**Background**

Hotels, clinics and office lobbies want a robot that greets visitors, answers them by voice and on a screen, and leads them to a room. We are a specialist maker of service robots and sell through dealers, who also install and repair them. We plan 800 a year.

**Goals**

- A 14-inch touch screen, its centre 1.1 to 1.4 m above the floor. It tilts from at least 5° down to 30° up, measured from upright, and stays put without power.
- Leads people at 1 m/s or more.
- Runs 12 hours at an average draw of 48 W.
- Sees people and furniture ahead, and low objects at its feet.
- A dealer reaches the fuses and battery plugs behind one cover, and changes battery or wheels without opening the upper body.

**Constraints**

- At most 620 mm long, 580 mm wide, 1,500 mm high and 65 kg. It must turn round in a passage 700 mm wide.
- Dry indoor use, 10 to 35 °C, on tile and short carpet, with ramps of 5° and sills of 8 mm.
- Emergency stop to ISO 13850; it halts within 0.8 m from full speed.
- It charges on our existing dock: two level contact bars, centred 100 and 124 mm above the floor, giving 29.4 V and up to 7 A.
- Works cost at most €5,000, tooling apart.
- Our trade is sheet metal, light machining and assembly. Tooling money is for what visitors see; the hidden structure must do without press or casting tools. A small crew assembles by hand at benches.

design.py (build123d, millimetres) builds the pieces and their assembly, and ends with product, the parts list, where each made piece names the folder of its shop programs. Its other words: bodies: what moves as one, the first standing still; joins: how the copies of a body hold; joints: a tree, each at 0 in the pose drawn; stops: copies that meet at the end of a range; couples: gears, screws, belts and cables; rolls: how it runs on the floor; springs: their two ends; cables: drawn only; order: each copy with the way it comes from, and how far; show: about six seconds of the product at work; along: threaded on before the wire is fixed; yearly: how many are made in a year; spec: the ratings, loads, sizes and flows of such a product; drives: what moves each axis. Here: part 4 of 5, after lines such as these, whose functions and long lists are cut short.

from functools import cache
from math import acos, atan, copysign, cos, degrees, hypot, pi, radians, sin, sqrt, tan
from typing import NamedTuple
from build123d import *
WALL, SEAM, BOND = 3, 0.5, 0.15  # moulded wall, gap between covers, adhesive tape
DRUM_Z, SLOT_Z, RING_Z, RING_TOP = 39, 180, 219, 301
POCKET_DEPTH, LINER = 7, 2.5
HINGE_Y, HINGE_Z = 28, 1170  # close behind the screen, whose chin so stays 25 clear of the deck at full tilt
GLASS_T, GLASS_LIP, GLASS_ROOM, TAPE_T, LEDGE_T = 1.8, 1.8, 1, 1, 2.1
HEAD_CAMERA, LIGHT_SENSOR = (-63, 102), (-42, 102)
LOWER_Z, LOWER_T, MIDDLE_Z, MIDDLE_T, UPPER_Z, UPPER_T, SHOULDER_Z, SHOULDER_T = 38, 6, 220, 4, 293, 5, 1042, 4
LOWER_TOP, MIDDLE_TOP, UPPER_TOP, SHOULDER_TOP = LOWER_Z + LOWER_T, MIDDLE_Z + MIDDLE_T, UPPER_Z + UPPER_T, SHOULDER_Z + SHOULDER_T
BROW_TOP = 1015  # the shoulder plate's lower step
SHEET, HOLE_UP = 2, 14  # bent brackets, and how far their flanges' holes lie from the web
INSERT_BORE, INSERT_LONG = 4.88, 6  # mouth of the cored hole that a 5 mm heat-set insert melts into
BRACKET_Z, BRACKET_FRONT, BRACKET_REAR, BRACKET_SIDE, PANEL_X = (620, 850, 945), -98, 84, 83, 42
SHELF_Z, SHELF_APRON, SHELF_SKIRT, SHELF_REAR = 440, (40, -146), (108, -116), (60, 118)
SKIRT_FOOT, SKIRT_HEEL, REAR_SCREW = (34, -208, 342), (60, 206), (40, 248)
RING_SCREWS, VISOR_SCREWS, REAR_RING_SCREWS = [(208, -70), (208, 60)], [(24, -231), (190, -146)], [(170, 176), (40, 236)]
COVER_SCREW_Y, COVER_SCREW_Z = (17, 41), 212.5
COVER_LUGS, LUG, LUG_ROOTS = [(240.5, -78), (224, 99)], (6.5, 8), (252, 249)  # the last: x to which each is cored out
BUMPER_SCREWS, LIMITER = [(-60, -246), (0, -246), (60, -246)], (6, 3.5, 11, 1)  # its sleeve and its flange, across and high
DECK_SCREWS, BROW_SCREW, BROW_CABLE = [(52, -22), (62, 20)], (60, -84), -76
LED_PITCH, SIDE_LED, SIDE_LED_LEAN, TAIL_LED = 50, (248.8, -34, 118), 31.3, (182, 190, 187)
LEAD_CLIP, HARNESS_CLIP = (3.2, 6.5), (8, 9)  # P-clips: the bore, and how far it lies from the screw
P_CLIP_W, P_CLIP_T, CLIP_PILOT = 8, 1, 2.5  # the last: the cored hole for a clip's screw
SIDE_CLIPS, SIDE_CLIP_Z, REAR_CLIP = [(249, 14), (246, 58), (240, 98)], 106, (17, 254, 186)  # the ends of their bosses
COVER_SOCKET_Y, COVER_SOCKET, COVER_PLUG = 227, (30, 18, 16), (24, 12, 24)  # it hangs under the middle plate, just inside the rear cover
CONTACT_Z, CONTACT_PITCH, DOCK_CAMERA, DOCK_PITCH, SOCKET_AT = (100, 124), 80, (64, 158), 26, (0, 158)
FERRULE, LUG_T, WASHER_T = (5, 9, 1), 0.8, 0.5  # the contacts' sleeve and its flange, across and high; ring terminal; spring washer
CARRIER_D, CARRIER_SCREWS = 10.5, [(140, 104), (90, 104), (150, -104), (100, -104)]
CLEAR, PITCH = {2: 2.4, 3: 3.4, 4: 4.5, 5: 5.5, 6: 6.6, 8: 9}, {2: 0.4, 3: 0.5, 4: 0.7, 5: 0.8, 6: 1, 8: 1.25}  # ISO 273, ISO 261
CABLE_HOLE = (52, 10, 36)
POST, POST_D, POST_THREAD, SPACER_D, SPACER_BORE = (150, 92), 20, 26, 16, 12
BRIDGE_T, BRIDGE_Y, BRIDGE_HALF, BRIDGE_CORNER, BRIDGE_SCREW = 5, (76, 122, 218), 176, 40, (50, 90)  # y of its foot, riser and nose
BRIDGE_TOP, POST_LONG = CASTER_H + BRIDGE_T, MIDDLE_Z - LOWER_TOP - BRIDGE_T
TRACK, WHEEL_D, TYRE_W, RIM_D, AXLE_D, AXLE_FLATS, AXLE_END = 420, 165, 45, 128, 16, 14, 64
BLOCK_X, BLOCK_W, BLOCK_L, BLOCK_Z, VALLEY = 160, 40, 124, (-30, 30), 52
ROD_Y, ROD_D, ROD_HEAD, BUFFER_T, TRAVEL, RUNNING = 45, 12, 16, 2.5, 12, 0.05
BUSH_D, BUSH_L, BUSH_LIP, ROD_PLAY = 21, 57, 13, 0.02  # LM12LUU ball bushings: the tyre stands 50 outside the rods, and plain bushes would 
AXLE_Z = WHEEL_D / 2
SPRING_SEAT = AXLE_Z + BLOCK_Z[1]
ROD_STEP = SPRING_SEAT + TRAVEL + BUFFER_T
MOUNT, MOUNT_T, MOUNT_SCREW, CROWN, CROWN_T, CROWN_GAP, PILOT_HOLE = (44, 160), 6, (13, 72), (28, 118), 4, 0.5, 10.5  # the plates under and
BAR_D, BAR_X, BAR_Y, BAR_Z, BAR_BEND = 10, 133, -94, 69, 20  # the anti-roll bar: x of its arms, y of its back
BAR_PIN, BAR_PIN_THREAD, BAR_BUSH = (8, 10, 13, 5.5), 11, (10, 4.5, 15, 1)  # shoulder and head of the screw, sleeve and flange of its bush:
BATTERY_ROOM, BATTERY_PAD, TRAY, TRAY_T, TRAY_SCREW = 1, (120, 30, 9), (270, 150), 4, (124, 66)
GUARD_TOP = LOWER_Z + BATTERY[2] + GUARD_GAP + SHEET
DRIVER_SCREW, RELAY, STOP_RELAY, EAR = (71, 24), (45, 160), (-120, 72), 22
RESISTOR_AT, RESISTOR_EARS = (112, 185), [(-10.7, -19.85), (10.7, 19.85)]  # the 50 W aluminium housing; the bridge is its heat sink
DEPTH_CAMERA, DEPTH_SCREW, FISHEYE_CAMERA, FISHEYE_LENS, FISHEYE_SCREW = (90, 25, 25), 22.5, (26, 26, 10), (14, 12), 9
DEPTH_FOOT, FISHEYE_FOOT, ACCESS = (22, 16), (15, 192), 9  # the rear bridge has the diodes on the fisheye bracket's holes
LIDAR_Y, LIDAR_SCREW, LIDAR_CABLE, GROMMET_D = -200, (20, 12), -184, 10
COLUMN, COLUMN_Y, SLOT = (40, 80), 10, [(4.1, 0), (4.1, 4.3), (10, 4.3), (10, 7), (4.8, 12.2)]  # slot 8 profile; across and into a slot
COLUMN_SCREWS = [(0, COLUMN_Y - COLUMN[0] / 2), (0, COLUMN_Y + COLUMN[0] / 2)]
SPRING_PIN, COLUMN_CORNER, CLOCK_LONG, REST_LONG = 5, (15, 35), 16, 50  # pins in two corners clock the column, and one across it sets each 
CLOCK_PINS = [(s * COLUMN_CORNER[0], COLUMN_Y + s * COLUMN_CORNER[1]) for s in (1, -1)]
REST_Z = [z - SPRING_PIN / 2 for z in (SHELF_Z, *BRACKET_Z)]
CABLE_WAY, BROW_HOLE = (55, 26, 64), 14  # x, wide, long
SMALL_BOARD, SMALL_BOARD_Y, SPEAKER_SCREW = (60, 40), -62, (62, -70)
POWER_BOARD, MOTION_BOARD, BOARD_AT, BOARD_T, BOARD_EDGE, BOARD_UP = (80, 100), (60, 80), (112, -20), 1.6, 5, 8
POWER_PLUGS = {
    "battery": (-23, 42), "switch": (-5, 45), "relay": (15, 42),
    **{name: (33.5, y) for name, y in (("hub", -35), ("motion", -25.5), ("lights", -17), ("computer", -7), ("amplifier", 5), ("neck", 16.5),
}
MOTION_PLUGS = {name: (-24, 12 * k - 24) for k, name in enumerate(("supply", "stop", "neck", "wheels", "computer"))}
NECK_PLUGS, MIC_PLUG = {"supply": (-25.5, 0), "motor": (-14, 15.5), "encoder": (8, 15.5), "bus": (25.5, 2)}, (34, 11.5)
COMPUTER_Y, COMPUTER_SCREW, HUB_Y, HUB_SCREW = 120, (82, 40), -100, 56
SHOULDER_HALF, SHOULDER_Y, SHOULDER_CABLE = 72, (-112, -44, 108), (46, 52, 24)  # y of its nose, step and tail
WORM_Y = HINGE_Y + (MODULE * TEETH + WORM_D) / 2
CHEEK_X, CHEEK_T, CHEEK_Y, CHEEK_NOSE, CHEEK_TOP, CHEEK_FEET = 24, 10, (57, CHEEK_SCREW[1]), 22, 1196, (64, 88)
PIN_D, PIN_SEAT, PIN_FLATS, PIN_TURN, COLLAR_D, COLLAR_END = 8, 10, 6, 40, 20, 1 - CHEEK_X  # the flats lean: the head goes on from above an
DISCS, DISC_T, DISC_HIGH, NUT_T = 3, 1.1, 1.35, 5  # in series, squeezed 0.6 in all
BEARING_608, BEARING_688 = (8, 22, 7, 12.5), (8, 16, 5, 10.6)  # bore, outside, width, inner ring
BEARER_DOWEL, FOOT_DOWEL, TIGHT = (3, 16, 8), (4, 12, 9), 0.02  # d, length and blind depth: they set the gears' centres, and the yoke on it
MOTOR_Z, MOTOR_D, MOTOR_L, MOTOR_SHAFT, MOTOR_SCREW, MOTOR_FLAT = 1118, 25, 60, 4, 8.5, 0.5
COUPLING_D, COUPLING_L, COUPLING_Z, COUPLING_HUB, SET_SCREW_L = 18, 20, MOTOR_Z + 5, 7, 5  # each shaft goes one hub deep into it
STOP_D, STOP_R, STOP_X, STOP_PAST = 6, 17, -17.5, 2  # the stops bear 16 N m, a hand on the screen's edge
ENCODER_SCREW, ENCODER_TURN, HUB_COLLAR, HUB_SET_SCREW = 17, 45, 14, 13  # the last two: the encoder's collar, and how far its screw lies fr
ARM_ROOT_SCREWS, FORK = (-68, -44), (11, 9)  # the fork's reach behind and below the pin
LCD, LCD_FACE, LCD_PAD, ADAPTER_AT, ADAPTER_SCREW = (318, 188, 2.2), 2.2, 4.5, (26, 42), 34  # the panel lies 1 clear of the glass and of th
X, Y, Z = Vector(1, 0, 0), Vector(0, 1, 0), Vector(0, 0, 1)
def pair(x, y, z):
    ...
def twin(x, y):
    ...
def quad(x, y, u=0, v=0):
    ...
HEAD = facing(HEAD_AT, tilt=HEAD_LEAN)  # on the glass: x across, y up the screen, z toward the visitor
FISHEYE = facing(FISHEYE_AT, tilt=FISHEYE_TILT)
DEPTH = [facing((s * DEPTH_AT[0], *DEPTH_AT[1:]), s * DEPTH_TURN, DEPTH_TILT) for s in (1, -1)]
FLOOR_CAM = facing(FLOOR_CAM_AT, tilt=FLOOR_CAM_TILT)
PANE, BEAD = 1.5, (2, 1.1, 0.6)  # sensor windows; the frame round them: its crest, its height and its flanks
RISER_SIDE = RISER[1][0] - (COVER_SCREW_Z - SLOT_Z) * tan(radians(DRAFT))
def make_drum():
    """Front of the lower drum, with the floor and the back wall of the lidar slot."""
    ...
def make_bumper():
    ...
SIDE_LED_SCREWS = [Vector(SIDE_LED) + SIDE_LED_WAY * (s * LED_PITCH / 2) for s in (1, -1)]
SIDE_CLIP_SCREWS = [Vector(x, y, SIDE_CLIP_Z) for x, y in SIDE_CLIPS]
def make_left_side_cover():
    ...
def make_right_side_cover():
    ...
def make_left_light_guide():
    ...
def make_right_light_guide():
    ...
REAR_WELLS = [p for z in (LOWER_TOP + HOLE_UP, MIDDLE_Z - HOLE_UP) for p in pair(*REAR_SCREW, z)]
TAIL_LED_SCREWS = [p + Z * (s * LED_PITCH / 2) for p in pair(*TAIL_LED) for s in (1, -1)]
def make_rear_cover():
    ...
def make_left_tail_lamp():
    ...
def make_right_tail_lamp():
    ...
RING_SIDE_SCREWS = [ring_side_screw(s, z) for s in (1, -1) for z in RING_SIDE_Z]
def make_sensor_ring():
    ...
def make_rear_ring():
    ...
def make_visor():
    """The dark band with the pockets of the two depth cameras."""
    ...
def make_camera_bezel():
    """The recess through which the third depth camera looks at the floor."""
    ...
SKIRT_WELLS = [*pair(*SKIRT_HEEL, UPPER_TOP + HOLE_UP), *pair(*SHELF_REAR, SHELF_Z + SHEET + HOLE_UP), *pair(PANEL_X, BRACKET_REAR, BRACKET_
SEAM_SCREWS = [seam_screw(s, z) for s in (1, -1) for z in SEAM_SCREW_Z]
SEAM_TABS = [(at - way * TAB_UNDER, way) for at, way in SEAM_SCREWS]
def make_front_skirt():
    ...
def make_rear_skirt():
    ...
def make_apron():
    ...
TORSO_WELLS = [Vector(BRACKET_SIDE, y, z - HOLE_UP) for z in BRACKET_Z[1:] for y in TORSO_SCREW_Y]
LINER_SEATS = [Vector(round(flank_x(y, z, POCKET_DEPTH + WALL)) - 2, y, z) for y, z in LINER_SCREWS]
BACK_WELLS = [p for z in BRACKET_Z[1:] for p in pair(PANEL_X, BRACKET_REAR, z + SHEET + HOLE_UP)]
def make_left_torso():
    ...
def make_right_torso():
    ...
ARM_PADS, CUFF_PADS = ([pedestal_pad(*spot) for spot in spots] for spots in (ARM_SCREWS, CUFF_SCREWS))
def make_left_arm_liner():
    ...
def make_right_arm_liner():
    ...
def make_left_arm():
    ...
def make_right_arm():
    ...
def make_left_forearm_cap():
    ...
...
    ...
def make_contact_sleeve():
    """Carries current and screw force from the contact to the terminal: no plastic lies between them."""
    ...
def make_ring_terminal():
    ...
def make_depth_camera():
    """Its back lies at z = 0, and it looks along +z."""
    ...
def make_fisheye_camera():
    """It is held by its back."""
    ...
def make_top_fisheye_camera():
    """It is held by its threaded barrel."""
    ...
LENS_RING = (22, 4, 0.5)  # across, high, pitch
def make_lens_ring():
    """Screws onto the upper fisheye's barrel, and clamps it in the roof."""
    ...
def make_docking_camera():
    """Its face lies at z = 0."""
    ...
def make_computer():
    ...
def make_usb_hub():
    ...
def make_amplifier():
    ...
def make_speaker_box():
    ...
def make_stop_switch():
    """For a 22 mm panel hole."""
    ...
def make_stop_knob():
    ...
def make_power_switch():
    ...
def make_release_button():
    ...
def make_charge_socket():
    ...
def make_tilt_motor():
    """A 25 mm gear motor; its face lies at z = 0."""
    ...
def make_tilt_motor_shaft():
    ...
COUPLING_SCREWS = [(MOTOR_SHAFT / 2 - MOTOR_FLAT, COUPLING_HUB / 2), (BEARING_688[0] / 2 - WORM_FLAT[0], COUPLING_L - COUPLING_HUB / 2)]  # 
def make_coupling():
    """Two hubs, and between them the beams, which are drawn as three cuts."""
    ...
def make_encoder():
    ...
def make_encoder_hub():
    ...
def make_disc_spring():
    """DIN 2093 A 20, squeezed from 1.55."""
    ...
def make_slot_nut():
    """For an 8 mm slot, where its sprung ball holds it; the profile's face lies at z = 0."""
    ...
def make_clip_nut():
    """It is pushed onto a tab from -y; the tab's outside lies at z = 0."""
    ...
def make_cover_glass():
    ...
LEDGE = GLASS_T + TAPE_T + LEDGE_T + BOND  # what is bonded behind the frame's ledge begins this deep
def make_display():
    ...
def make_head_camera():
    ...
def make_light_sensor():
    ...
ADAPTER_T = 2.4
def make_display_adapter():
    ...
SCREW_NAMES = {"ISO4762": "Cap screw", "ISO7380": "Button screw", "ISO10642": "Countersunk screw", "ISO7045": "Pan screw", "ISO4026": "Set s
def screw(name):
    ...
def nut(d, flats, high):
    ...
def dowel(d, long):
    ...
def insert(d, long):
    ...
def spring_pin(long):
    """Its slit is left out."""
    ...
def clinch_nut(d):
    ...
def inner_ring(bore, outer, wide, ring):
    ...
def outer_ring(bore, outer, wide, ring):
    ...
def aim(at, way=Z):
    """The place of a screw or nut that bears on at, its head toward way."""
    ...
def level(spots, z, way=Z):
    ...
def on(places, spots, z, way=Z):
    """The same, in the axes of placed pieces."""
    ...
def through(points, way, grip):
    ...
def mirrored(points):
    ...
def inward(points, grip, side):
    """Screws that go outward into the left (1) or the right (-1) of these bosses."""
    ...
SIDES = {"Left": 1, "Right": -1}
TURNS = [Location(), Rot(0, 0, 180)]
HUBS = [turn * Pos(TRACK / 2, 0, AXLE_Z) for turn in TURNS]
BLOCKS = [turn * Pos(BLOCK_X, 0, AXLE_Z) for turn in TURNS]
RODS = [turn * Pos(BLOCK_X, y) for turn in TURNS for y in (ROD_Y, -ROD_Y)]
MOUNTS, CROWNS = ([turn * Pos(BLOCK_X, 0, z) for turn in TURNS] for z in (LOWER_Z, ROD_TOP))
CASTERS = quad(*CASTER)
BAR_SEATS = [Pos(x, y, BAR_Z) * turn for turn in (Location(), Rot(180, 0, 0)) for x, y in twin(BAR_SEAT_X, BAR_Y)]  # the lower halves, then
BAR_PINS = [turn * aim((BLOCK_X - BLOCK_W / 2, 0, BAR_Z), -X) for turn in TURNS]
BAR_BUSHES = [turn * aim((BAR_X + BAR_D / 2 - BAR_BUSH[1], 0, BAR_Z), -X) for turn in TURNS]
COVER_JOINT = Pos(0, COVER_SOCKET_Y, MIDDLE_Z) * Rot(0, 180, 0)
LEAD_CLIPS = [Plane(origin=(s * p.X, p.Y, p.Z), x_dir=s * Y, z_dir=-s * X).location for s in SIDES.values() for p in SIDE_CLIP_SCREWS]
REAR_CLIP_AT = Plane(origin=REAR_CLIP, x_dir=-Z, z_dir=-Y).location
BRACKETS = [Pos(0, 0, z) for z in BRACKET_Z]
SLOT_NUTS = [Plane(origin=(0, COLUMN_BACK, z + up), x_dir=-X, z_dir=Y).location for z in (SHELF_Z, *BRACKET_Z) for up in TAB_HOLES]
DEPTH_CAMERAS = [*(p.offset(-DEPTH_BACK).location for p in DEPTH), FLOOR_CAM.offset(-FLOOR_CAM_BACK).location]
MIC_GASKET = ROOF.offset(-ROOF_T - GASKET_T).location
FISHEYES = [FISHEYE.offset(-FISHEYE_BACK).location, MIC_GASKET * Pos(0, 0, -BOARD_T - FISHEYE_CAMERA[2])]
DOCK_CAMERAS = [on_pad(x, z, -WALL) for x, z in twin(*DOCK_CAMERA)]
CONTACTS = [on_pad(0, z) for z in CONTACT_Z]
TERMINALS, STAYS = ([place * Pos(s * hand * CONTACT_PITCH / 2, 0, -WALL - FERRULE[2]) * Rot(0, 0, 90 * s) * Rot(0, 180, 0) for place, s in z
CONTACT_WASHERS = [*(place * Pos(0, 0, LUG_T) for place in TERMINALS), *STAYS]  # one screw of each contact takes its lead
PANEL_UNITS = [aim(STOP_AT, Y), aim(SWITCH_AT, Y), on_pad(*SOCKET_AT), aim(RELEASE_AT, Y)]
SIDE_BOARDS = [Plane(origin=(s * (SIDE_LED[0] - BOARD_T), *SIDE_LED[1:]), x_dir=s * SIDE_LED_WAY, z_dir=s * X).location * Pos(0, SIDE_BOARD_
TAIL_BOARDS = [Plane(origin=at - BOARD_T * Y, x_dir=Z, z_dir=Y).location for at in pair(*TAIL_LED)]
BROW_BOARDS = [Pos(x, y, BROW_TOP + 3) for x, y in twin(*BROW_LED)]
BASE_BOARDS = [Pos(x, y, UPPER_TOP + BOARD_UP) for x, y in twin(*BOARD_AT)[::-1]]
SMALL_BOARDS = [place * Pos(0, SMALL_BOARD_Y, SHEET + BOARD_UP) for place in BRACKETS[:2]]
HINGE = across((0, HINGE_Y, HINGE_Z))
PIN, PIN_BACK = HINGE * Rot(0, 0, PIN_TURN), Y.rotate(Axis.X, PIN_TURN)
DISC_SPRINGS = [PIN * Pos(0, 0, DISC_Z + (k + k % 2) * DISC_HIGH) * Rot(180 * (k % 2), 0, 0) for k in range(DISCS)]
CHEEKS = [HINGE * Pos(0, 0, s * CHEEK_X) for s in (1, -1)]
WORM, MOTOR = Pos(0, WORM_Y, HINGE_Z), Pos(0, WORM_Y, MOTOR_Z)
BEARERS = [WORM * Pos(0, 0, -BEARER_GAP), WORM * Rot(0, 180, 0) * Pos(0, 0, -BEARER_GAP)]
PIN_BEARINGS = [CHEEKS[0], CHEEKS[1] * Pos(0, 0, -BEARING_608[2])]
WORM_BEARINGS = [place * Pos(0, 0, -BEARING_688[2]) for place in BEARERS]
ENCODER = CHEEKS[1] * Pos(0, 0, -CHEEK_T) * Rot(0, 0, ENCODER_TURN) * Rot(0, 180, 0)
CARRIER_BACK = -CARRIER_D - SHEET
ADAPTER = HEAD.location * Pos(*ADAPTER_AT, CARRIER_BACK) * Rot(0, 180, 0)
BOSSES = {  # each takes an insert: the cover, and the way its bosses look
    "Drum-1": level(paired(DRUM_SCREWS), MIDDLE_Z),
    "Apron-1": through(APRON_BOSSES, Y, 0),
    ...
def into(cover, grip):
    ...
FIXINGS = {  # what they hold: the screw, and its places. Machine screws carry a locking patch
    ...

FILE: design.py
    "middle angles": ("ISO7380 M4x6", level(foot_holes(MIDDLE_ANGLES), MIDDLE_Z - SHEET, -Z)),
    "upper angles": ("ISO7380 M4x6", level([*foot_holes(UPPER_ANGLES), *SKIRT_FEET], UPPER_TOP + SHEET)),
    "drum": ("ISO7380 M4x10", into("Drum-1", MIDDLE_T)),
    "bumper": ("ISO7380 M4x10", level(BUMPER_SCREWS, LOWER_Z - LIMITER[1] - LIMITER[3], -Z)),
    "lidar": ("ISO7380 M3x8", level(LIDAR_SCREWS[1::2], MIDDLE_TOP)),
    "floor camera bracket": ("ISO7380 M3x10", level(LIDAR_SCREWS[::2], MIDDLE_TOP + SHEET)),
    **{f"depth camera {k}": ("ISO7380 M3x6", on([place], twin(DEPTH_SCREW, 0), -SHEET, -Z)) for k, place in enumerate(DEPTH_CAMERAS, 1)},
    "depth brackets": ("ISO7380 M4x6", level(DEPTH_FEET, MIDDLE_TOP + SHEET)),
    "column foot": ("ISO7380 M8x25", level(COLUMN_SCREWS, UPPER_Z, -Z)),
    "ring brackets": ("ISO7380 M4x6", level(RING_FEET, UPPER_Z - SHEET, -Z)),
    "upper plate": ("ISO4762 M8x90", level(quad(*POST), UPPER_TOP)),
    "deck units": ("ISO7380 M4x6", level(UNIT_SCREWS, UPPER_TOP + 2)),
    "base boards": ("ISO7380 M3x14", level(BASE_BOARD_SCREWS, UPPER_TOP + BOARD_UP + BOARD_T)),
    **{f"tab {k + 1}": ("ISO7380 M6x12", [place * Pos(0, 0, SHEET) for place in SLOT_NUTS[2 * k : 2 * k + 2]]) for k in range(4)},
    **{name: ("ISO7380 M3x14", on([place], board_holes(SMALL_BOARD), BOARD_T)) for name, place in zip(("amplifier", "neck board"), SMALL_BOARDS)},
    "speakers": ("ISO7380 M4x6", on(BRACKETS[2:], twin(*SPEAKER_SCREW), SHEET + 2)),
    "motor": ("ISO7380 M3x6", on([MOTOR], twin(MOTOR_SCREW, 0), SHEET)),
    "coupling": (f"ISO4026 M3x{SET_SCREW_L}", [aim((0, WORM_Y + flat + SET_SCREW_L, COUPLING_Z + z), Y) for flat, z in COUPLING_SCREWS]),
    "bearing blocks": ("ISO4762 M3x16", [spot for s in (1, -1) for spot in on([HINGE], CHEEK_HOLES[:4], s * (CHEEK_X + CHEEK_T), s * Z)]),
    "cradle": ("ISO4762 M3x14", [spot for s in (1, -1) for spot in on([HINGE], CHEEK_HOLES[4:], s * (CHEEK_X + CHEEK_T), s * Z)]),
    "encoder": ("ISO7380 M3x8", on([ENCODER], [(0, ENCODER_SCREW), (0, -ENCODER_SCREW)], 2)),
    "encoder hub": ("ISO4026 M3x3", [ENCODER * aim((0, HUB_COLLAR / 2, HUB_SET_SCREW), Y)]),
    "cheeks": ("ISO4762 M5x12", level(paired((CHEEK_X + CHEEK_T / 2, y) for y in CHEEK_FEET), SHOULDER_Z, -Z)),
    "brow lights": ("ISO7045 M2x8", level(BROW_LED_SCREWS, BROW_TOP + 3 + BOARD_T)),
    "light cover": ("ISO7380 M4x10", into("Light cover-1", SHOULDER_T)),
    "column head": ("ISO7380 M8x25", level(COLUMN_SCREWS, SHOULDER_TOP)),
    "deck": ("ISO7380 M4x10", into("Deck-1", SHOULDER_T)),
    "contacts": ("ISO10642 M3x12", on(CONTACTS, twin(CONTACT_PITCH / 2, 0), CONTACT_T)),
    "docking cameras": ("ISO7380 M3x8", on(DOCK_CAMERAS, twin(DOCK_PITCH / 2, 0), WALL)),
    "tail lights": ("TAPPING 2.2x6.5", through(TAIL_LED_SCREWS, -Y, BOARD_T)),
    "harness clip": ("TAPPING 2.9x9.5", through([REAR_CLIP], -Y, 2 * P_CLIP_T)),
    "rear cover": ("ISO7380 M4x8", through(REAR_WELLS, Y, WALL)),
    "ring": ("ISO7380 M4x8", level(paired(RING_SCREWS), RING_TOP)),
    "ring ends": ("ISO10642 M3x8", [aim(at, way) for at, way in RING_SIDE_SCREWS]),
    "visor": ("ISO7380 M4x8", level(paired(VISOR_SCREWS), RING_TOP)),
    "rear ring": ("ISO7380 M4x8", level(paired(REAR_RING_SCREWS), RING_TOP)),
    **{f"{side} light": ("TAPPING 2.2x6.5", inward(SIDE_LED_SCREWS, BOARD_T, s)) for side, s in SIDES.items()},
    **{f"{side} clips": ("TAPPING 2.9x9.5", inward(SIDE_CLIP_SCREWS, 2 * P_CLIP_T, s)) for side, s in SIDES.items()},
    **{f"{side} side cover": ("TAPPING 2.9x9.5", [aim((s * (RISER_SIDE + 2.7), y, COVER_SCREW_Z), s * X) for y in COVER_SCREW_Y]) for side, s in SIDES.items()},
    **{f"{side} lugs": ("TAPPING 2.9x13", level([(s * x, y) for x, y in COVER_LUGS], LOWER_Z, -Z)) for side, s in SIDES.items()},
    **{f"{side} arm": ("TAPPING 3.5x13", inward([*ARM_PADS, *CUFF_PADS], LINER, s)) for side, s in SIDES.items()},
    **{f"{side} liner": ("TAPPING 3.5x13", inward(LINER_SEATS, 0, s)) for side, s in SIDES.items()},
    **{f"{side} torso": ("ISO7380 M4x8", through(TORSO_WELLS if s > 0 else mirrored(TORSO_WELLS), s * X, WALL)) for side, s in SIDES.items()},
    "chest panel": ("ISO7380 M4x8", into("Chest panel-1", SHEET)),
    "back panel": ("ISO7380 M4x8", through(BACK_WELLS, Y, WALL)),
    "apron": ("ISO7380 M4x8", into("Apron-1", SHEET)),
    "skirt seams": ("ISO10642 M3x8", [aim(at, way) for at, way in SEAM_SCREWS]),
    "rear skirt": ("ISO7380 M4x8", through(SKIRT_WELLS, Y, WALL)),
    "neck rear": ("ISO7380 M4x10", through(CHEEK_WELLS, Y, WALL)),
    "neck front": ("ISO7380 M4x8", into("Neck front-1", WALL)),
    "head arms": ("ISO7380 M4x10", on([HEAD.location], paired((PIN_CROSS, v) for v in ARM_ROOT_SCREWS), -CARRIER_D)),
    "adapter": ("ISO7380 M3x6", on([ADAPTER], twin(ADAPTER_SCREW, 0), ADAPTER_T)),
    "carrier": ("TAPPING 2.2x6.5", on([HEAD.location], paired(CARRIER_SCREWS), CARRIER_BACK, -Z)),
    "chin": ("ISO7380 M3x5", [HEAD.location * aim(at, -Y) for at in CHIN_SEATS]),
    "head back": ("ISO7380 M4x8", through(HEAD_WELLS, Y, WALL)),
    "forks": ("ISO4762 M3x20", through(pair(PIN_CROSS, HINGE_Y, HINGE_Z), PIN_BACK, FORK[0])),
}


def behind(key, grip, some=slice(None)):
    """Clinch nuts on the far side of a bracket, for some of these screws."""
    kind, places = FIXINGS[key]
    return f"Clinch nut {kind.split()[1][:2]}", [place * Pos(0, 0, -grip - SHEET) * Rot(180, 0, 0) for place in places[some]]


def edge_guards(z):
    return "Edge guard", level(twin(CABLE_WAY[0], 0), z + SHEET)


def on_torso(some):
    return [*(behind(f"{side} torso", WALL, some) for side in SIDES), behind("back panel", WALL, some)]


FIRST, SECOND, THIRD = (slice(k, k + 2) for k in (0, 2, 4))  # pairs
PRESSED = {  # what each piece is given before it goes in
    **{cover: [("Insert", places)] for cover, places in BOSSES.items()},
    **{f"Angle-{k + 1}": [behind("rear cover" if k < 4 else "rear skirt", WALL, slice(k % 4, k % 4 + 1))] for k in range(6)},
    **{f"Ring bracket-{k}": [behind("ring ends", WALL + 0.14, some)] for k, some in ((1, FIRST), (2, SECOND))},
    "Battery guard-1": [behind("driver", 3)],
    "Upper plate-1": [("Large grommet", level(twin(*CABLE_HOLE[:2]), UPPER_TOP))],
    "Shelf-1": [behind("rear skirt", WALL, SECOND), edge_guards(SHELF_Z)],
    "Shell bracket-1": [behind("rear skirt", WALL, THIRD), behind("amplifier", BOARD_T + BOARD_UP), edge_guards(BRACKET_Z[0])],
    "Shell bracket-2": [*on_torso(FIRST), behind("neck board", BOARD_T + BOARD_UP), edge_guards(BRACKET_Z[1])],
    "Shell bracket-3": [*on_torso(SECOND), behind("speakers", 2), edge_guards(BRACKET_Z[2])],
    "Shoulder plate-1": [("Neck grommet", level(twin(*SHOULDER_CABLE[:2]), SHOULDER_Z, -Z)), ("Light grommet", level([(0, BROW_CABLE)], BROW_TOP))],
    "Motor cradle-1": [behind("cradle", CHEEK_T)],
    "Screen carrier-1": [behind("chin", CHIN_FLOOR), behind("adapter", ADAPTER_T), behind("head back", WALL)],
}


def pressed_places(name):
    return [place for sets in PRESSED.values() for piece, places in sets if piece == name for place in places]


def screws(name):
    return [place * screw(name) for kind, places in FIXINGS.values() if kind == name for place in places]


def screw_name(name):
    standard, size = name.split()
    return f"{SCREW_NAMES[standard]} {size}"


def numbered(table):
    """For each list of (piece, places), the names of its copies with the way each comes from."""
    counts, names = {}, {}
    for key, sets in table.items():
        for piece, places in sets:
            first = counts.get(piece, 0)
            counts[piece] = first + len(places)
            names.setdefault(key, {}).update({f"{piece}-{first + k}": Plane(place).z_dir for k, place in enumerate(places, 1)})
    return names


FASTENERS = numbered({**{key: [(screw_name(kind), places)] for key, (kind, places) in FIXINGS.items()}, **PRESSED})


def copies(piece, places):
    return [place * piece for place in places]


if __name__ == "__main__":
    assembly = Compound(children=[
        Pos(0, 0, LOWER_Z) * make_lower_plate(),  # Lower plate-1
        *copies(make_caster_bridge(), [turn * Pos(0, 0, LOWER_TOP) for turn in TURNS]),  # Caster bridge
        *copies(make_caster_plate(), [Pos(*at) for at in CASTERS]),  # Caster plate
        *copies(make_caster_fork(), [Pos(*at) for at in CASTERS]),  # Caster fork
        *copies(make_caster_wheel(), [Pos(*at) * Pos(CASTER_AXLE) for at in CASTERS]),  # Caster wheel
        *copies(make_post(), level(quad(*POST), LOWER_TOP + BRIDGE_T)),  # Post
        Pos(0, 0, LOWER_Z) * make_battery(),  # Battery-1
        Pos(0, 0, LOWER_Z - TRAY_T) * make_battery_tray(),  # Battery tray-1
        Pos(0, 0, LOWER_TOP) * make_battery_guard(),  # Battery guard-1
        *copies(block(*BATTERY_PAD[:2], -BATTERY_PAD[2], 0), [Pos(0, y, GUARD_TOP - SHEET) for y in (40, -40)]),  # Battery pad
        Pos(0, 0, GUARD_TOP) * make_wheel_driver(),  # Wheel driver-1
        Pos(*RELAY, BRIDGE_TOP) * make_contactor(),  # Contactor-1
        Pos(-RELAY[0], RELAY[1], BRIDGE_TOP) * make_fuse_box(),  # Fuse box-1
        *copies(make_brake_relay(), [Pos(x, -y, BRIDGE_TOP) for x, y in twin(*RELAY)]),  # Brake relay
        Pos(0, FISHEYE_FOOT[1], BRIDGE_TOP) * make_diode_module(),  # Charge diodes-1
        Pos(*RESISTOR_AT, BRIDGE_TOP) * make_brake_resistor(),  # Brake resistor-1
        COVER_JOINT * make_cover_socket(),  # Cover socket-1
        COVER_JOINT * make_cover_plug(),  # Cover plug-1
        *copies(make_wheel_block(), BLOCKS),  # Wheel block
        *copies(make_axle_clamp(), [place * Pos(0, 0, AXLE_FLATS / 2) for place in BLOCKS]),  # Axle clamp
        *copies(make_hub_stator(), HUBS),  # Hub stator
        *copies(make_hub_rotor(), HUBS),  # Hub rotor
        *copies(make_tyre(), HUBS),  # Tyre
        *copies(sleeve(BUSH_D, ROD_D, BUSH_L), [place * Pos(0, 0, AXLE_Z + BLOCK_Z[0]) for place in RODS]),  # Bush
        *copies(make_guide_rod(), [place * Pos(0, 0, LOWER_Z) for place in RODS]),  # Guide rod
        *copies(make_wheel_mount(), [place * Pos(0, 0, -MOUNT_T) for place in MOUNTS]),  # Wheel mount
        *copies(make_spring_crown(), CROWNS),  # Spring crown
        *copies(sleeve(17, ROD_D - 0.3, BUFFER_T), [place * Pos(0, 0, ROD_STEP - BUFFER_T) for place in RODS]),  # Buffer
        *copies(sleeve(28, ROD_D - 0.3, BUFFER_T), [place * Pos(0, 0, LOWER_Z) for place in RODS]),  # Foot buffer
        *copies(make_spring(), [place * Pos(0, 0, SPRING_SEAT) for place in RODS]),  # Spring
        Pos(0, 0, BAR_Z) * make_anti_roll_bar(),  # Anti-roll bar-1
        *copies(make_bar_bearing(), BAR_SEATS),  # Bar bearing
        *copies(flanged_sleeve(BAR_PIN[0], *BAR_BUSH), BAR_BUSHES),  # Bar bush
        *copies(make_shoulder_screw(), BAR_PINS),  # Shoulder screw
        Pos(0, 0, MIDDLE_Z) * make_middle_plate(),  # Middle plate-1
        *copies(make_deck_spacer(), level(quad(*POST), MIDDLE_TOP)),  # Deck spacer
        Pos(0, 0, UPPER_Z) * make_upper_plate(),  # Upper plate-1
        *copies(make_angle(), [*LOWER_ANGLES, *MIDDLE_ANGLES, *UPPER_ANGLES]),  # Angle
        Pos(0, SKIRT_FOOT[1], UPPER_TOP) * Rot(0, 0, 180) * make_skirt_angle(),  # Skirt angle-1
        *copies(make_ring_bracket(), RING_BRACKETS),  # Ring bracket
        *copies(make_depth_bracket(), DEPTH_BRACKETS),  # Depth bracket
        FLOOR_CAM_BRACKET * make_floor_camera_bracket(),  # Floor camera bracket-1
        FISHEYE_BRACKET * make_fisheye_bracket(),  # Fisheye bracket-1
        *copies(make_depth_camera(), DEPTH_CAMERAS),  # Depth camera
        FISHEYES[0] * make_fisheye_camera(),  # Fisheye camera-1
        FISHEYES[1] * make_top_fisheye_camera(),  # Top fisheye camera-1
        *copies(make_docking_camera(), DOCK_CAMERAS),  # Docking camera
        Pos(0, LIDAR_Y, MIDDLE_Z) * make_lidar(),  # Lidar-1
        Pos(0, LIDAR_CABLE, MIDDLE_TOP + SHEET) * grommet(GROMMET_D, MIDDLE_T + SHEET),  # Lidar grommet-1
        *copies(grommet(CABLE_HOLE[2], UPPER_T), pressed_places("Large grommet")),  # Large grommet
        *copies(grommet(SHOULDER_CABLE[2], SHOULDER_T), pressed_places("Neck grommet")),  # Neck grommet
        *copies(grommet(BROW_HOLE, SHOULDER_T), pressed_places("Light grommet")),  # Light grommet
        *copies(make_edge_guard(), pressed_places("Edge guard")),  # Edge guard
        Pos(0, COMPUTER_Y, UPPER_TOP) * make_computer(),  # Computer-1
        Pos(0, HUB_Y, UPPER_TOP) * make_usb_hub(),  # USB hub-1
        Pos(*STOP_RELAY, UPPER_TOP) * make_stop_relay(),  # Stop relay-1
        BASE_BOARDS[0] * make_power_board(),  # Power board-1
        BASE_BOARDS[1] * make_motion_board(),  # Motion board-1
        SMALL_BOARDS[0] * make_amplifier(),  # Amplifier-1
        SMALL_BOARDS[1] * make_neck_board(),  # Neck board-1
        *copies(sleeve(6, 3.2, BOARD_UP), [*level(BASE_BOARD_SCREWS, UPPER_TOP), *on(SMALL_BOARDS, board_holes(SMALL_BOARD), -BOARD_UP)]),  # Board spacer
        *copies(make_light_board(), BROW_BOARDS),  # Light board
        *copies(make_side_light_board(), SIDE_BOARDS),  # Side light board
        *copies(make_tail_light_board(), TAIL_BOARDS),  # Tail light board
        *copies(sleeve(4, 2.2, 3), level(BROW_LED_SCREWS, BROW_TOP)),  # Light spacer
        Pos(0, COLUMN_Y, UPPER_TOP) * make_column(),  # Column-1

        *copies(spring_pin(CLOCK_LONG), [*level(CLOCK_PINS, UPPER_Z), *level(CLOCK_PINS, SHOULDER_TOP, -Z)]),  # Clock pin
        *copies(spring_pin(REST_LONG), [aim((-REST_LONG / 2, COLUMN_Y, z), X) for z in REST_Z]),  # Rest pin
        *copies(make_slot_nut(), SLOT_NUTS),  # Slot nut
        Pos(0, 0, SHELF_Z) * make_shelf(),  # Shelf-1
        *copies(make_shell_bracket(), BRACKETS),  # Shell bracket
        BRACKETS[2] * Pos(0, SPEAKER_SCREW[1], SHEET) * make_speaker_box(),  # Speaker box-1
        Pos(0, 0, SHOULDER_Z) * make_shoulder_plate(),  # Shoulder plate-1
        CHEEKS[0] * make_left_cheek(),  # Left cheek-1
        CHEEKS[1] * make_right_cheek(),  # Right cheek-1
        *copies(dowel(STOP_D, 20), on(CHEEKS[1:], STOP_SPOTS, -CHEEK_T)),  # Stop pin
        *copies(dowel(*BEARER_DOWEL[:2]), [spot for s in (1, -1) for spot in on([HINGE], CHEEK_DOWELS, s * (CHEEK_X + CHEEK_T), -s * Z)]),  # Block dowel
        *copies(dowel(*FOOT_DOWEL[:2]), level(FOOT_DOWELS, SHOULDER_Z)),  # Foot dowel
        *copies(inner_ring(*BEARING_608), PIN_BEARINGS),  # Hinge bearing inner
        *copies(outer_ring(*BEARING_608), PIN_BEARINGS),  # Hinge bearing outer
        PIN * make_hinge_pin(),  # Hinge pin-1
        PIN * aim((-COLLAR_D / 2, 0, STOP_X), X) * dowel(STOP_D, 30),  # Stop finger-1
        HINGE * make_worm_wheel(),  # Worm wheel-1
        PIN * Pos(0, 0, -COLLAR_Z) * make_pressure_plate(),  # Pressure plate-1
        *copies(make_disc_spring(), DISC_SPRINGS),  # Disc spring
        *copies(nut(PIN_SEAT, 16, NUT_T), [HINGE * Pos(0, 0, z) for z in (NUT_Z, NUT_Z + NUT_T)]),  # Clutch nut
        WORM * Rot(0, 0, -90) * make_worm(),  # Worm-1
        *copies(make_bearing_block(), BEARERS),  # Bearing block
        *copies(inner_ring(*BEARING_688), WORM_BEARINGS),  # Worm bearing inner
        *copies(outer_ring(*BEARING_688), WORM_BEARINGS),  # Worm bearing outer
        MOTOR * make_motor_cradle(),  # Motor cradle-1
        MOTOR * make_tilt_motor(),  # Tilt motor-1
        MOTOR * make_tilt_motor_shaft(),  # Tilt motor shaft-1
        Pos(0, WORM_Y, COUPLING_Z) * make_coupling(),  # Coupling-1
        ENCODER * make_encoder(),  # Encoder-1
        ENCODER * make_encoder_hub(),  # Encoder hub-1
        *copies(make_head_arm(), [PIN * Pos(0, 0, s * PIN_CROSS) for s in (1, -1)]),  # Head arm
        HEAD.location * make_screen_carrier(),  # Screen carrier-1
        HEAD.location * make_head_frame(),  # Head frame-1
        Location() * make_head_back(),  # Head back-1
        HEAD.location * Pos(0, 0, -GLASS_T - TAPE_T) * make_glass_tape(),  # Glass tape-1
        HEAD.location * make_cover_glass(),  # Cover glass-1
        HEAD.location * Pos(0, 0, -LEDGE) * make_display(),  # Display-1
        *copies(block(180, 10, 0, LCD_PAD, 1), [HEAD.location * Pos(0, v, -CARRIER_D) for v in (70, -86)]),  # Display pad
        HEAD.location * Pos(*HEAD_CAMERA, -LEDGE) * make_head_camera(),  # Head camera-1
        HEAD.location * Pos(*LIGHT_SENSOR, -LEDGE) * make_light_sensor(),  # Light sensor-1
        ADAPTER * make_display_adapter(),  # Display adapter-1
        MIC_GASKET * make_microphone_gasket(),  # Microphone gasket-1
        MIC_GASKET * Rot(0, 180, 0) * make_microphone_board(),  # Microphone board-1
        ROOF.location * make_lens_ring(),  # Lens ring-1
        Location() * make_drum(),  # Drum-1
        FISHEYE.offset(-PANE).location * make_fisheye_window(),  # Fisheye window-1
        Location() * make_bumper(),  # Bumper-1
        *copies(make_limiter(), level(BUMPER_SCREWS, LOWER_Z)),  # Limiter
        Location() * make_rear_cover(),  # Rear cover-1
        *copies(make_charging_contact(), CONTACTS),  # Charging contact
        *copies(make_contact_sleeve(), on(CONTACTS, twin(CONTACT_PITCH / 2, 0), 0)),  # Contact sleeve
        *copies(make_ring_terminal(), TERMINALS),  # Ring terminal
        *copies(sleeve(7, 3.2, WASHER_T), CONTACT_WASHERS),  # Spring washer
        *copies(nut(3, 5.5, 2.4), [place * Pos(0, 0, WASHER_T) for place in CONTACT_WASHERS]),  # Contact nut
        PANEL_UNITS[0] * make_stop_switch(),  # Stop switch-1
        PANEL_UNITS[0] * make_stop_knob(),  # Stop knob-1
        PANEL_UNITS[0] * aim((0, 0, -WALL), -Z) * nut(22, 26, 4),  # Stop switch nut-1
        PANEL_UNITS[1] * make_power_switch(),  # Power switch-1
        PANEL_UNITS[1] * aim((0, 0, -WALL), -Z) * nut(19, 22, 3),  # Power switch nut-1
        PANEL_UNITS[2] * make_charge_socket(),  # Charge socket-1
        PANEL_UNITS[2] * aim((0, 0, -WALL), -Z) * nut(16, 19, 3),  # Charge socket nut-1
        PANEL_UNITS[3] * make_release_button(),  # Release button-1
        PANEL_UNITS[3] * aim((0, 0, -WALL), -Z) * nut(22, 26, 4),  # Release button nut-1
        REAR_CLIP_AT * p_clip(*HARNESS_CLIP),  # Harness clip-1
        *copies(p_clip(*LEAD_CLIP), LEAD_CLIPS),  # Lead clip
        Location() * make_left_tail_lamp(),  # Left tail lamp-1
        Location() * make_right_tail_lamp(),  # Right tail lamp-1
        Location() * make_left_side_cover(),  # Left side cover-1
        Location() * make_right_side_cover(),  # Right side cover-1
        Location() * make_left_light_guide(),  # Left light guide-1
        Location() * make_right_light_guide(),  # Right light guide-1
        Location() * make_sensor_ring(),  # Sensor ring-1
        Location() * make_rear_ring(),  # Rear ring-1
        Location() * make_visor(),  # Visor-1
        *copies(make_depth_window(), [p.offset(-PANE).location for p in DEPTH]),  # Depth window
        Location() * make_camera_bezel(),  # Camera bezel-1
        FLOOR_CAM.offset(-PANE).location * make_floor_window(),  # Floor window-1
        Location() * make_front_skirt(),  # Front skirt-1
        Location() * make_rear_skirt(),  # Rear skirt-1
        Location() * make_apron(),  # Apron-1
        Location() * make_left_torso(),  # Left torso-1
        Location() * make_right_torso(),  # Right torso-1
        Location() * make_left_arm_liner(),  # Left arm liner-1
        Location() * make_right_arm_liner(),  # Right arm liner-1
        Location() * make_left_arm(),  # Left arm-1
        Location() * make_right_arm(),  # Right arm-1
        Location() * make_left_forearm_cap(),  # Left forearm cap-1
        Location() * make_right_forearm_cap(),  # Right forearm cap-1
        Location() * make_chest_panel(),  # Chest panel-1
        Location() * make_grille(),  # Grille-1
        Location() * make_back_panel(),  # Back panel-1
        Location() * make_deck(),  # Deck-1
        Location() * make_light_cover(),  # Light cover-1
        Location() * make_light_lens(),  # Light lens-1
        Location() * make_neck_front(),  # Neck front-1
        Location() * make_neck_rear(),  # Neck rear-1
        *copies(insert(4, INSERT_LONG), pressed_places("Insert")),  # Insert
        *copies(make_clip_nut(), [Plane(origin=at, x_dir=Y.cross(way), z_dir=way).location for at, way in SEAM_TABS]),  # Clip nut
        *copies(clinch_nut(3), pressed_places("Clinch nut M3")),  # Clinch nut M3
        *copies(clinch_nut(4), pressed_places("Clinch nut M4")),  # Clinch nut M4
        *screws("ISO10642 M3x8"),  # Countersunk screw M3x8
        *screws("ISO10642 M3x12"),  # Countersunk screw M3x12
        *screws("ISO4026 M3x3"),  # Set screw M3x3
        *screws("ISO4026 M3x5"),  # Set screw M3x5
        *screws("ISO4762 M3x14"),  # Cap screw M3x14
        *screws("ISO4762 M3x16"),  # Cap screw M3x16
        *screws("ISO4762 M3x20"),  # Cap screw M3x20
        *screws("ISO4762 M4x50"),  # Cap screw M4x50
        *screws("ISO4762 M5x12"),  # Cap screw M5x12
        *screws("ISO4762 M6x16"),  # Cap screw M6x16
        *screws("ISO4762 M6x20"),  # Cap screw M6x20
        *screws("ISO4762 M8x90"),  # Cap screw M8x90
        *screws("ISO7045 M2x8"),  # Pan screw M2x8
        *screws("ISO7380 M3x5"),  # Button screw M3x5
        *screws("ISO7380 M3x6"),  # Button screw M3x6
        *screws("ISO7380 M3x8"),  # Button screw M3x8
        *screws("ISO7380 M3x10"),  # Button screw M3x10
        *screws("ISO7380 M3x14"),  # Button screw M3x14
        *screws("ISO7380 M4x6"),  # Button screw M4x6
        *screws("ISO7380 M4x8"),  # Button screw M4x8
        *screws("ISO7380 M4x10"),  # Button screw M4x10
        *screws("ISO7380 M5x8"),  # Button screw M5x8
        *screws("ISO7380 M6x10"),  # Button screw M6x10
        *screws("ISO7380 M6x12"),  # Button screw M6x12
        *screws("ISO7380 M6x16"),  # Button screw M6x16
        *screws("ISO7380 M8x25"),  # Button screw M8x25
        *screws("TAPPING 2.2x6.5"),  # Tapping screw 2.2x6.5
        *screws("TAPPING 2.9x9.5"),  # Tapping screw 2.9x9.5
        *screws("TAPPING 2.9x13"),  # Tapping screw 2.9x13
        *screws("TAPPING 3.5x13"),  # Tapping screw 3.5x13
    ])


# ---------------------------------------------------------------- the product
def made(material, finish, *names):
    return {name: {"folder": name.lower().replace(" ", "_").replace("-", "_"), "material": material, "finish": finish} for name in names}


def bought(what, finish, grams, material="steel", threads=()):
    return {"bought": what, "finish": finish, "grams": grams, "material": material, **({"threads": list(threads)} if threads else {})}


def threads(spots, d, start, end, pitch=None, male=False):
    return [{"male": male, "d": d, "pitch": pitch or PITCH[d], "from": [x, y, start], "to": [x, y, end]} for x, y in spots]


def named(piece, *numbers):
    return [f"{piece}-{k}" for k in numbers]


def several(piece, count, first=1):
    return named(piece, *range(first, first + count))


def fasteners(*keys):
    return [name for key in keys for name in FASTENERS[key]]


def put(names, way=Z, travel=60):
    return {"put": [names] if isinstance(names, str) else list(names), "from": list(way), "travel": travel}


def drive(*keys, well=2):
    """The steps that fit these screws, or what is pressed into these pieces, one for each way they come from."""
    ways = {}
    for key in keys:
        for name, way in FASTENERS[key].items():
            ways.setdefault((key, tuple(round(v, 5) for v in way)), []).append(name)
    return [put(names, way, well + (float(FIXINGS[key][0].split("x")[-1]) if key in FIXINGS else INSERT_LONG)) for (key, way), names in ways.items()]


def fit(name, steps, way, travel):
    """Builds a group aside, and puts it in."""
    return [{"group": name, "steps": steps}, put(f"@{name}", way, travel)]


def wheel_module(side, k):
    s, rods = SIDES[side], (2 * k - 1, 2 * k)
    steps = [
        put(f"Wheel block-{k}"),
        put(named("Bush", *rods), -Z, 65),
        put([f"Hub stator-{k}", f"Hub rotor-{k}", f"Tyre-{k}"], s * X, 50),
        put(f"Axle clamp-{k}"),
        *drive(f"{side} axle"),
        *(step for r in rods for step in fit(f"rod {r}", [put(f"Guide rod-{r}"), put(f"Buffer-{r}", -Z, 95)], Z, 90)),
        put(named("Foot buffer", *rods), -Z, 10),
        put(f"Wheel mount-{k}", -Z, 20),
        *drive(f"{side} rod feet"),
        put(named("Spring", *rods), Z, 120),
        put(f"Spring crown-{k}"),
        *drive(f"{side} rod heads"),
    ]
    return [*fit(f"{side} wheel", steps, -Z, 200), *drive(f"{side} mount"), put(f"Shoulder screw-{k}", -s * X, 50)]


def camera(bracket, unit, key, plane):
    return fit(key, [put(bracket), put(unit, plane.z_dir, 20), *drive(key)], Z, 60)


def side_cover(side, k):
    way = SIDES[side] * X
    steps = [put(f"{side} side cover-1"), put(f"{side} light guide-1", -way, 30), put([f"Side light board-{k}", *several("Lead clip", 3, 3 * k - 2)], -way, 20), *drive(f"{side} light", f"{side} clips")]
    return [*fit(f"{side} side", steps, way, 80), *drive(f"{side} side cover", f"{side} lugs")]


def torso_half(side):
    way = SIDES[side] * X
    arm = [put(f"{side} arm liner-1"), put(f"{side} arm-1", way, 70), put(f"{side} forearm cap-1", way, 70), *drive(f"{side} arm")]
    return [*fit(f"{side} half", [put(f"{side} torso-1"), *fit(f"{side} arm", arm, way, 70), *drive(f"{side} liner")], way, 180), *drive(f"{side} torso", well=60)]


def prepared(piece, way=Z, travel=60, *more):
    """Puts a piece in with its inserts, nuts or grommets."""
    return fit(piece.replace("-", " ").lower(), [put(piece), *drive(piece), *more], way, travel)


def on_column(k, bracket):
    return [put(f"Rest pin-{k}", X, 55), put(several("Slot nut", 2, 2 * k - 1), Z, 640), *prepared(bracket, Z, 640), *drive(f"tab {k}")]


def bearing(place, k):
    return [f"{place} bearing inner-{k}", f"{place} bearing outer-{k}"]


def joint(name, kind, on, at, axis, **more):
    return {"name": name, "type": kind, "on": on, "moves": name, "at": list(at), "axis": list(axis), **more}


def cable(d, *route, colour="black"):
    """A cable along straight runs and bends; a word among its corners names the body that carries those after it."""
    body, corners, points = "frame", [], []
    for item in route:
        body = item if isinstance(item, str) else body
        corners += [] if isinstance(item, str) else [(body, Vector(item))]
    for (_, before), (body, at), (_, after) in zip(corners, corners[1:], corners[2:]):
        come, go = (at - before).normalized(), (after - at).normalized()
        back = 3.3 * d * tan(radians(come.get_angle(go)) / 2)
        points += [(body, at - come * back, come), (body, at + go * back, go)]
    ends = [(*corners[k], (corners[j + 1][1] - corners[j][1]).normalized()) for k, j in ((0, 0), (-1, -2))]
    return {"d": d, "finish": f"{colour} rubber", "through": [[body, [round(v, 2) for v in at], [round(v, 3) for v in way]] for body, at, way in (ends[0], *points, ends[1])]}


def to_plug(board, plugs):
    """Gives the last two corners of a cable that drops from a height onto a board's plug."""
    return lambda name, z: [(board.X + plugs[name][0], board.Y + plugs[name][1], level) for level in (z, board.Z + BOARD_T)]


def to_hub(x, z):
    return [(x, HUB_Y - 56, z), (x, HUB_Y - 56, UPPER_TOP + 10), (x, HUB_Y - 23, UPPER_TOP + 10)]


def on_screen(*corners):
    return [tuple(on_head(*corner)) for corner in corners]


def to_adapter(x, v):
    """The last two corners of a cable that comes from v to the adapter's socket at that x."""
    (middle, level), deep = ADAPTER_AT, 5.5 - CARRIER_BACK
    return on_screen((middle + x, v, deep), (middle + x, level + copysign(21.5, v - level), deep))


def to_cover_plug(x, u, v):
    """A charging lead comes up the rear cover at x, goes down through the clip in one of four lanes, and hangs in a loop of 270 to the plug."""
    clip, u, v = (REAR_CLIP_AT * Pos(clip_loop(*HARNESS_CLIP))).position, 1.6 * u, 1.6 * v
    over = [(x, clip.Y + v, 206 + u), (clip.X + u, clip.Y + v, 206 + u)]
    return [*over, (clip.X + u, clip.Y + v, 66 - v), (u, COVER_SOCKET_Y - v, 66 - v), (u, COVER_SOCKET_Y - v, MIDDLE_Z - COVER_SOCKET[2] + 10 - COVER_PLUG[2])]


def under_roof(*corners):
    return [tuple(ROOF.from_local_coords(corner)) for corner in corners]


to_power, to_motion, to_neck = to_plug(BASE_BOARDS[0].position, POWER_PLUGS), to_plug(BASE_BOARDS[1].position, MOTION_PLUGS), to_plug(SMALL_BOARDS[1].position, NECK_PLUGS)
TO_LIGHTS = [(-58, 2, 272), (-58, 2, 322), *to_power("lights", 322)]
TERMINAL_Z = BRIDGE_TOP + 12
IN_CLIPS = [tuple((place * Pos(clip_loop(*LEAD_CLIP) + X * u)).position) for place in LEAD_CLIPS[:3] for u in (-6, 6)]
SIDE_LEAD = [(250.4, *SIDE_LED[1:]), (251, -3, IN_CLIPS[0][2]), *IN_CLIPS[:-1], (IN_CLIPS[-1][0], 113, IN_CLIPS[-1][2]), (190, 140, 122), (150, 200, 122), (140, 130, 122), (110, 130, 175), (110, 130, 240)]
TAIL_LEAD = [(TAIL_LED[0], 192, TAIL_LED[2]), (156, 192, TAIL_LED[2]), (162, 175, 138), (166, 122, 138), (116, 140, 190), (110, 150, 240)]
SERVICE_LOOP = [(50, -15), (50, 28), (18, 28), (18, -24), (-14, -24), (-14, 20)]  # from the hinge: 100 of each head cable can be drawn out of the hood
SILVER, PEARL, BLACK, ZINC = "#c9cacc paint", "#d8d9db paint", "black plastic", "zinc steel"
HUB_MOTOR = "6.5-inch brushless hub motor 24 V 150 W, 5 N m, with Hall sensors, 4096-count encoder and sealed bearings"
SWIVEL_CASTER = "swivel caster 75 mm, polyurethane, 50 kg"
GEAR_MOTOR = "planetary gear motor 25 mm, 24 V 12 W, 14:1, 0.2 N m at 400 rpm"
ENCODER_UNIT = "hollow-shaft 12-bit absolute magnetic encoder, 3.3 V"
STOP_BUTTON = "latching emergency stop button 22 mm, two normally closed contacts"
COVER_CONNECTOR = "four-pole keyed and latching plug and socket, 15 A"
GROMMETS = {"Lidar": GROMMET_D, "Light": BROW_HOLE, "Neck": SHOULDER_CABLE[2], "Large": CABLE_HOLE[2]}
OFF_SCREEN = HEAD.z_dir

product = {
    "name": "Reception robot with a screen head",
    "yearly": 800,
    "pieces": {
        **made("PC-ABS", SILVER, "Drum", "Sensor ring", "Rear ring", "Camera bezel"),
        **made("PC-ABS", PEARL, "Apron", "Left torso", "Right torso"),
        **made("PC-ABS", "#757677 paint", "Front skirt", "Rear skirt", "Light cover"),
        **made("PC-ABS", "#6b6c6e paint", "Left side cover", "Right side cover", "Rear cover", "Neck rear", "Head frame"),
        **made("PC-ABS", "#5c5d5f paint", "Visor", "Chest panel", "Back panel"),
        **made("PC-ABS", "#333333 paint", "Deck", "Neck front"),
        **made("PC-ABS", "#999999 paint", "Head back"),
        **made("ABS", PEARL, "Left arm", "Right arm"),
        **made("ABS", "#555555 paint", "Left forearm cap", "Right forearm cap"),
        **made("ABS", "#555555 plastic", "Left arm liner", "Right arm liner"),
        **made("ABS", "#222222 plastic", "Grille"),
        **made("PC", "#19b6ff plastic", "Left light guide", "Right light guide", "Light lens"),
        **made("PC", "#2a4cff plastic", "Left tail lamp", "Right tail lamp"),
        **made("rubber EPDM", "black rubber", "Bumper"),
        **made("foam", "black foam", "Glass tape", "Microphone gasket"),
        **made("acrylic", "#333333 plastic", "Fisheye window"),
        **made("acrylic", "clear", "Depth window", "Floor window"),
        **made("mild steel S235", "black paint", "Lower plate", "Middle plate", "Upper plate", "Caster bridge"),
        **made("mild steel S235", ZINC, "Axle clamp", "Wheel mount", "Spring crown", "Battery tray", "Battery guard", "Angle", "Skirt angle", "Ring bracket", "Depth bracket", "Floor camera bracket", "Fisheye bracket", "Shelf", "Shell bracket", "Shoulder plate", "Motor cradle"),
        **made("aluminium 6061-T6", "aluminium", "Post", "Deck spacer", "Wheel block", "Left cheek", "Right cheek", "Bearing block"),
        **made("aluminium 7075-T6", "black anodised aluminium", "Head arm"),
        **made("aluminium 6063-T6", "aluminium", "Column"),
        **made("aluminium 5052-H32", "aluminium", "Screen carrier"),
        **made("steel C45", "steel", "Guide rod", "Hinge pin", "Worm", "Pressure plate"),
        **made("alloy steel 42CrMo4", ZINC, "Anti-roll bar"),
        **made("acetal (POM)", "white plastic", "Worm wheel", "Bar bearing"),
        **made("spring steel", "blackened steel", "Spring"),
        **made("copper", "nickel", "Charging contact"),
        **made("FR4", "#1d6b3a plastic", "Power board", "Motion board", "Neck board", "Microphone board", "Light board", "Side light board", "Tail light board"),
        "Hub stator": bought(HUB_MOTOR, "steel", 1500),
        "Hub rotor": bought(HUB_MOTOR, "aluminium", 1000, "aluminium"),
        "Tyre": bought(HUB_MOTOR, "black rubber", 500, "polyurethane"),
        "Caster plate": bought(SWIVEL_CASTER, ZINC, 150),
        "Caster fork": bought(SWIVEL_CASTER, ZINC, 130),
        "Caster wheel": bought(SWIVEL_CASTER, "#444444 plastic", 120, "polyurethane"),
        "Bush": bought("linear ball bushing LM12LUU, 12 x 21 x 57, sealed", "steel", 66),
        "Buffer": bought("rubber washer 12 x 17 x 2.5", "black rubber", 0.4, "rubber NBR"),
        "Foot buffer": bought("rubber washer 12 x 28 x 2.5", "black rubber", 1.5, "rubber NBR"),
        "Bar bush": bought("flanged plain bearing 8 x 10 x 5.5, dry-running", "#444444 plastic", 0.4, "acetal (POM)"),
        "Shoulder screw": bought("shoulder screw ISO 7379, 8 x 10, M6", "blackened steel", 11, "steel", threads([(0, 0)], 6, 0, -BAR_PIN_THREAD, male=True)),
        **{f"{name} grommet": bought(f"push-in cable grommet for a {d} mm hole", "black rubber", d / 20, "rubber EPDM") for name, d in GROMMETS.items()},
        "Edge guard": bought("rubber edge strip for 2 mm sheet, 160 long", "black rubber", 1.2, "rubber EPDM"),
        "Limiter": bought("flanged steel sleeve 6 x 4.3 x 3.5", ZINC, 1),
        "Battery": bought("lithium-ion battery pack 25.2 V 26 Ah with protection, thermistor, CAN gauge, and a fused charge port behind a blocking diode", "#24508f plastic", 4400, "ABS"),
        "Battery pad": bought("self-adhesive foam pad 120 x 30 x 9", "black foam", 3, "foam"),
        "Wheel driver": bought("two-channel hub motor servo driver 24 V (20 to 48 V) 2 x 15 A, CAN, with a quick-stop input and settable current limits", "black anodised aluminium", 430, "aluminium"),
        "Contactor": bought("changeover contactor 40 A, break before make, with a normally closed auxiliary contact, wide-range coil 17 to 32 V", BLACK, 70, "PA6"),
        "Stop relay": bought("safety relay 17 to 32 V, one instant contact and one that changes over after 1.5 s", "yellow plastic", 90, "PA6"),
        "Brake relay": bought("relay with two normally open contacts 30 A, wide-range coil 17 to 32 V", BLACK, 55, "PA6"),
        "Brake resistor": bought("wirewound resistor 0.68 ohm in an aluminium housing, rated for 50 W", "gold anodised aluminium", 30, "aluminium"),
        "Cover socket": bought(COVER_CONNECTOR, BLACK, 14, "PA6"),
        "Cover plug": bought(COVER_CONNECTOR, BLACK, 10, "PA6"),
        "Lead clip": bought("nylon P-clip 3.2", BLACK, 0.3, "PA6"),
        "Harness clip": bought("nylon P-clip 8", BLACK, 0.6, "PA6"),
        "Charge diodes": bought("dual Schottky diode module SOT-227, 2 x 30 A 100 V, insulated base", BLACK, 30, "PA6"),
        "Fuse box": bought("two-way blade fuse box with fuses 30 A and 10 A", BLACK, 40, "PA6"),
        "Lidar": bought("2D lidar 5 V 2 W", BLACK, 130, "PC", threads(quad(*LIDAR_SCREW), 3, 0, -7)),
        "Depth camera": bought("USB depth camera 5 V 2 W, 90 x 25 x 25", "#303236 paint", 75, "aluminium", threads(twin(DEPTH_SCREW, 0), 3, 0, 6)),
        "Fisheye camera": bought("USB fisheye camera 5 V 0.7 W", BLACK, 18, "PC", threads(twin(FISHEYE_SCREW, 0), 3, 0, 6)),
        "Top fisheye camera": bought("USB fisheye camera 5 V 0.7 W with a threaded barrel M14 x 0.5", BLACK, 18, "PC", threads([(0, 0)], FISHEYE_LENS[0], FISHEYE_CAMERA[2], FISHEYE_CAMERA[2] + FISHEYE_LENS[1], LENS_RING[2], True)),
        "Lens ring": bought("lens lock ring M14 x 0.5", "black anodised aluminium", 2, "aluminium", threads([(0, 0)], FISHEYE_LENS[0], 0, *LENS_RING[1:])),
        "Docking camera": bought("USB infrared docking camera 5 V 0.5 W", BLACK, 12, "PC", threads(twin(DOCK_PITCH / 2, 0), 3, 0, -7)),
        "Computer": bought("eight-core main computer 12 V 12 W with Wi-Fi and 4G, in a finned case", "black anodised aluminium", 520, "aluminium"),
        "USB hub": bought("seven-port USB hub 5 V", "black paint", 130),
        "Amplifier": bought("class-D amplifier module 12 V 2 x 5 W", "#1d4b8a plastic", 28, "FR4"),
        "Speaker box": bought("speaker box with two drivers, 2 x 5 W 4 ohm", BLACK, 310, "ABS"),
        "Board spacer": bought("nylon spacer 6 x 3.2 x 8", "white plastic", 0.2, "PA6"),
        "Light spacer": bought("nylon spacer 4 x 2.2 x 3", "white plastic", 0.1, "PA6"),
        "Slot nut": bought("T-slot nut with spring ball, slot 8, M6", ZINC, 11, "steel", threads([(0, 0)], 6, -1.2, -10.5)),
        "Clock pin": bought(f"spring pin ISO 8752, {SPRING_PIN} x {CLOCK_LONG}", "blackened steel", 1.5, "spring steel"),
        "Rest pin": bought(f"spring pin ISO 8752, {SPRING_PIN} x {REST_LONG}", "blackened steel", 4.7, "spring steel"),
        "Contact sleeve": bought("flanged brass sleeve 5 x 3.2 x 3", "brass", 0.8, "brass"),
        "Ring terminal": bought("crimp ring terminal M3, 1.5 mm2, tinned", "nickel", 0.8, "copper"),
        "Stop switch": bought(STOP_BUTTON, "yellow plastic", 35, "PA6", threads([(0, 0)], 22, 0, -34, 1, True)),
        "Stop knob": bought(STOP_BUTTON, "red plastic", 8, "PA6"),
        "Stop switch nut": bought("panel nut M22 x 1", ZINC, 6, "steel", threads([(0, 0)], 22, 0, 4, 1)),
        "Power switch": bought("latching push button 19 mm, 36 V 5 A", "stainless steel", 22, "steel", threads([(0, 0)], 19, 0, -26, 1, True)),
        "Power switch nut": bought("panel nut M19 x 1", ZINC, 3, "steel", threads([(0, 0)], 19, 0, 3, 1)),
        "Release button": bought("momentary push button 22 mm, two normally closed contacts 16 A", "stainless steel", 30, "steel", threads([(0, 0)], 22, 0, -26, 1, True)),
        "Release button nut": bought("panel nut M22 x 1", ZINC, 6, "steel", threads([(0, 0)], 22, 0, 4, 1)),
        "Charge socket": bought("round charging socket 16 mm, 10 A", "nickel", 12, "brass", threads([(0, 0)], 16, 0, -16, 1, True)),
        "Charge socket nut": bought("panel nut M16 x 1", ZINC, 3, "steel", threads([(0, 0)], 16, 0, 3, 1)),
        "Tilt motor": bought(GEAR_MOTOR, "steel", 110, "steel", threads(twin(MOTOR_SCREW, 0), 3, 0, -6)),
        "Tilt motor shaft": bought(GEAR_MOTOR, "steel", 2),
        "Coupling": bought("flexible beam coupling 18 x 20, bores 4 H7 and 8 H7, 0.8 N m, for 0.2 of offset", "aluminium", 10, "aluminium", [{"male": False, "d": 3, "pitch": PITCH[3], "from": [0, COUPLING_D / 2, z], "to": [0, flat + 0.5, z]} for flat, z in COUPLING_SCREWS]),
        "Encoder": bought(ENCODER_UNIT, BLACK, 10, "PA6"),
        "Encoder hub": bought(ENCODER_UNIT, "aluminium", 3, "aluminium", [{"male": False, "d": 3, "pitch": PITCH[3], "from": [0, HUB_COLLAR / 2, HUB_SET_SCREW], "to": [0, PIN_D / 2, HUB_SET_SCREW]}]),
        "Disc spring": bought("disc spring DIN 2093 A 20", "blackened steel", 2, "spring steel"),
        "Cover glass": bought("14-inch toughened cover glass with touch layer and flat cable", "clear", 330, "glass"),
        "Display": bought("14-inch full-HD display panel 12 V 5 W", "#3a3c48 plastic", 290, "glass"),
        "Display pad": bought("self-adhesive foam strip 180 x 10 x 4.5", "black foam", 0.6, "foam"),
        "Display adapter": bought("display, touch and camera adapter module 12 V, with a six-channel PDM microphone codec", "#1d4b8a plastic", 35, "FR4"),
        "Head camera": bought("13-megapixel camera module", BLACK, 3, "PC"),
        "Light sensor": bought("ambient light sensor module", BLACK, 1, "FR4"),
        "Hinge bearing inner": {"bought": "BEARING 608"},  # each sealed ball bearing is drawn as its two rings
        "Hinge bearing outer": {"bought": "BEARING 608"},
        "Worm bearing inner": {"bought": "BEARING 688"},
        "Worm bearing outer": {"bought": "BEARING 688"},
        "Stop pin": bought("hardened dowel pin ISO 8734, 6 m6 x 20", "steel", 4.4, "bearing steel 100Cr6"),
        "Stop finger": bought("hardened dowel pin ISO 8734, 6 m6 x 30", "steel", 6.6, "bearing steel 100Cr6"),
        "Clutch nut": {"bought": "ISO4035 M10x0.75"},
        "Contact nut": {"bought": "ISO4032 M3"},
        "Spring washer": {"bought": "DIN137 M3"},
        "Block dowel": {"bought": "ISO2338 3x16"},
        "Foot dowel": {"bought": "ISO2338 4x12"},
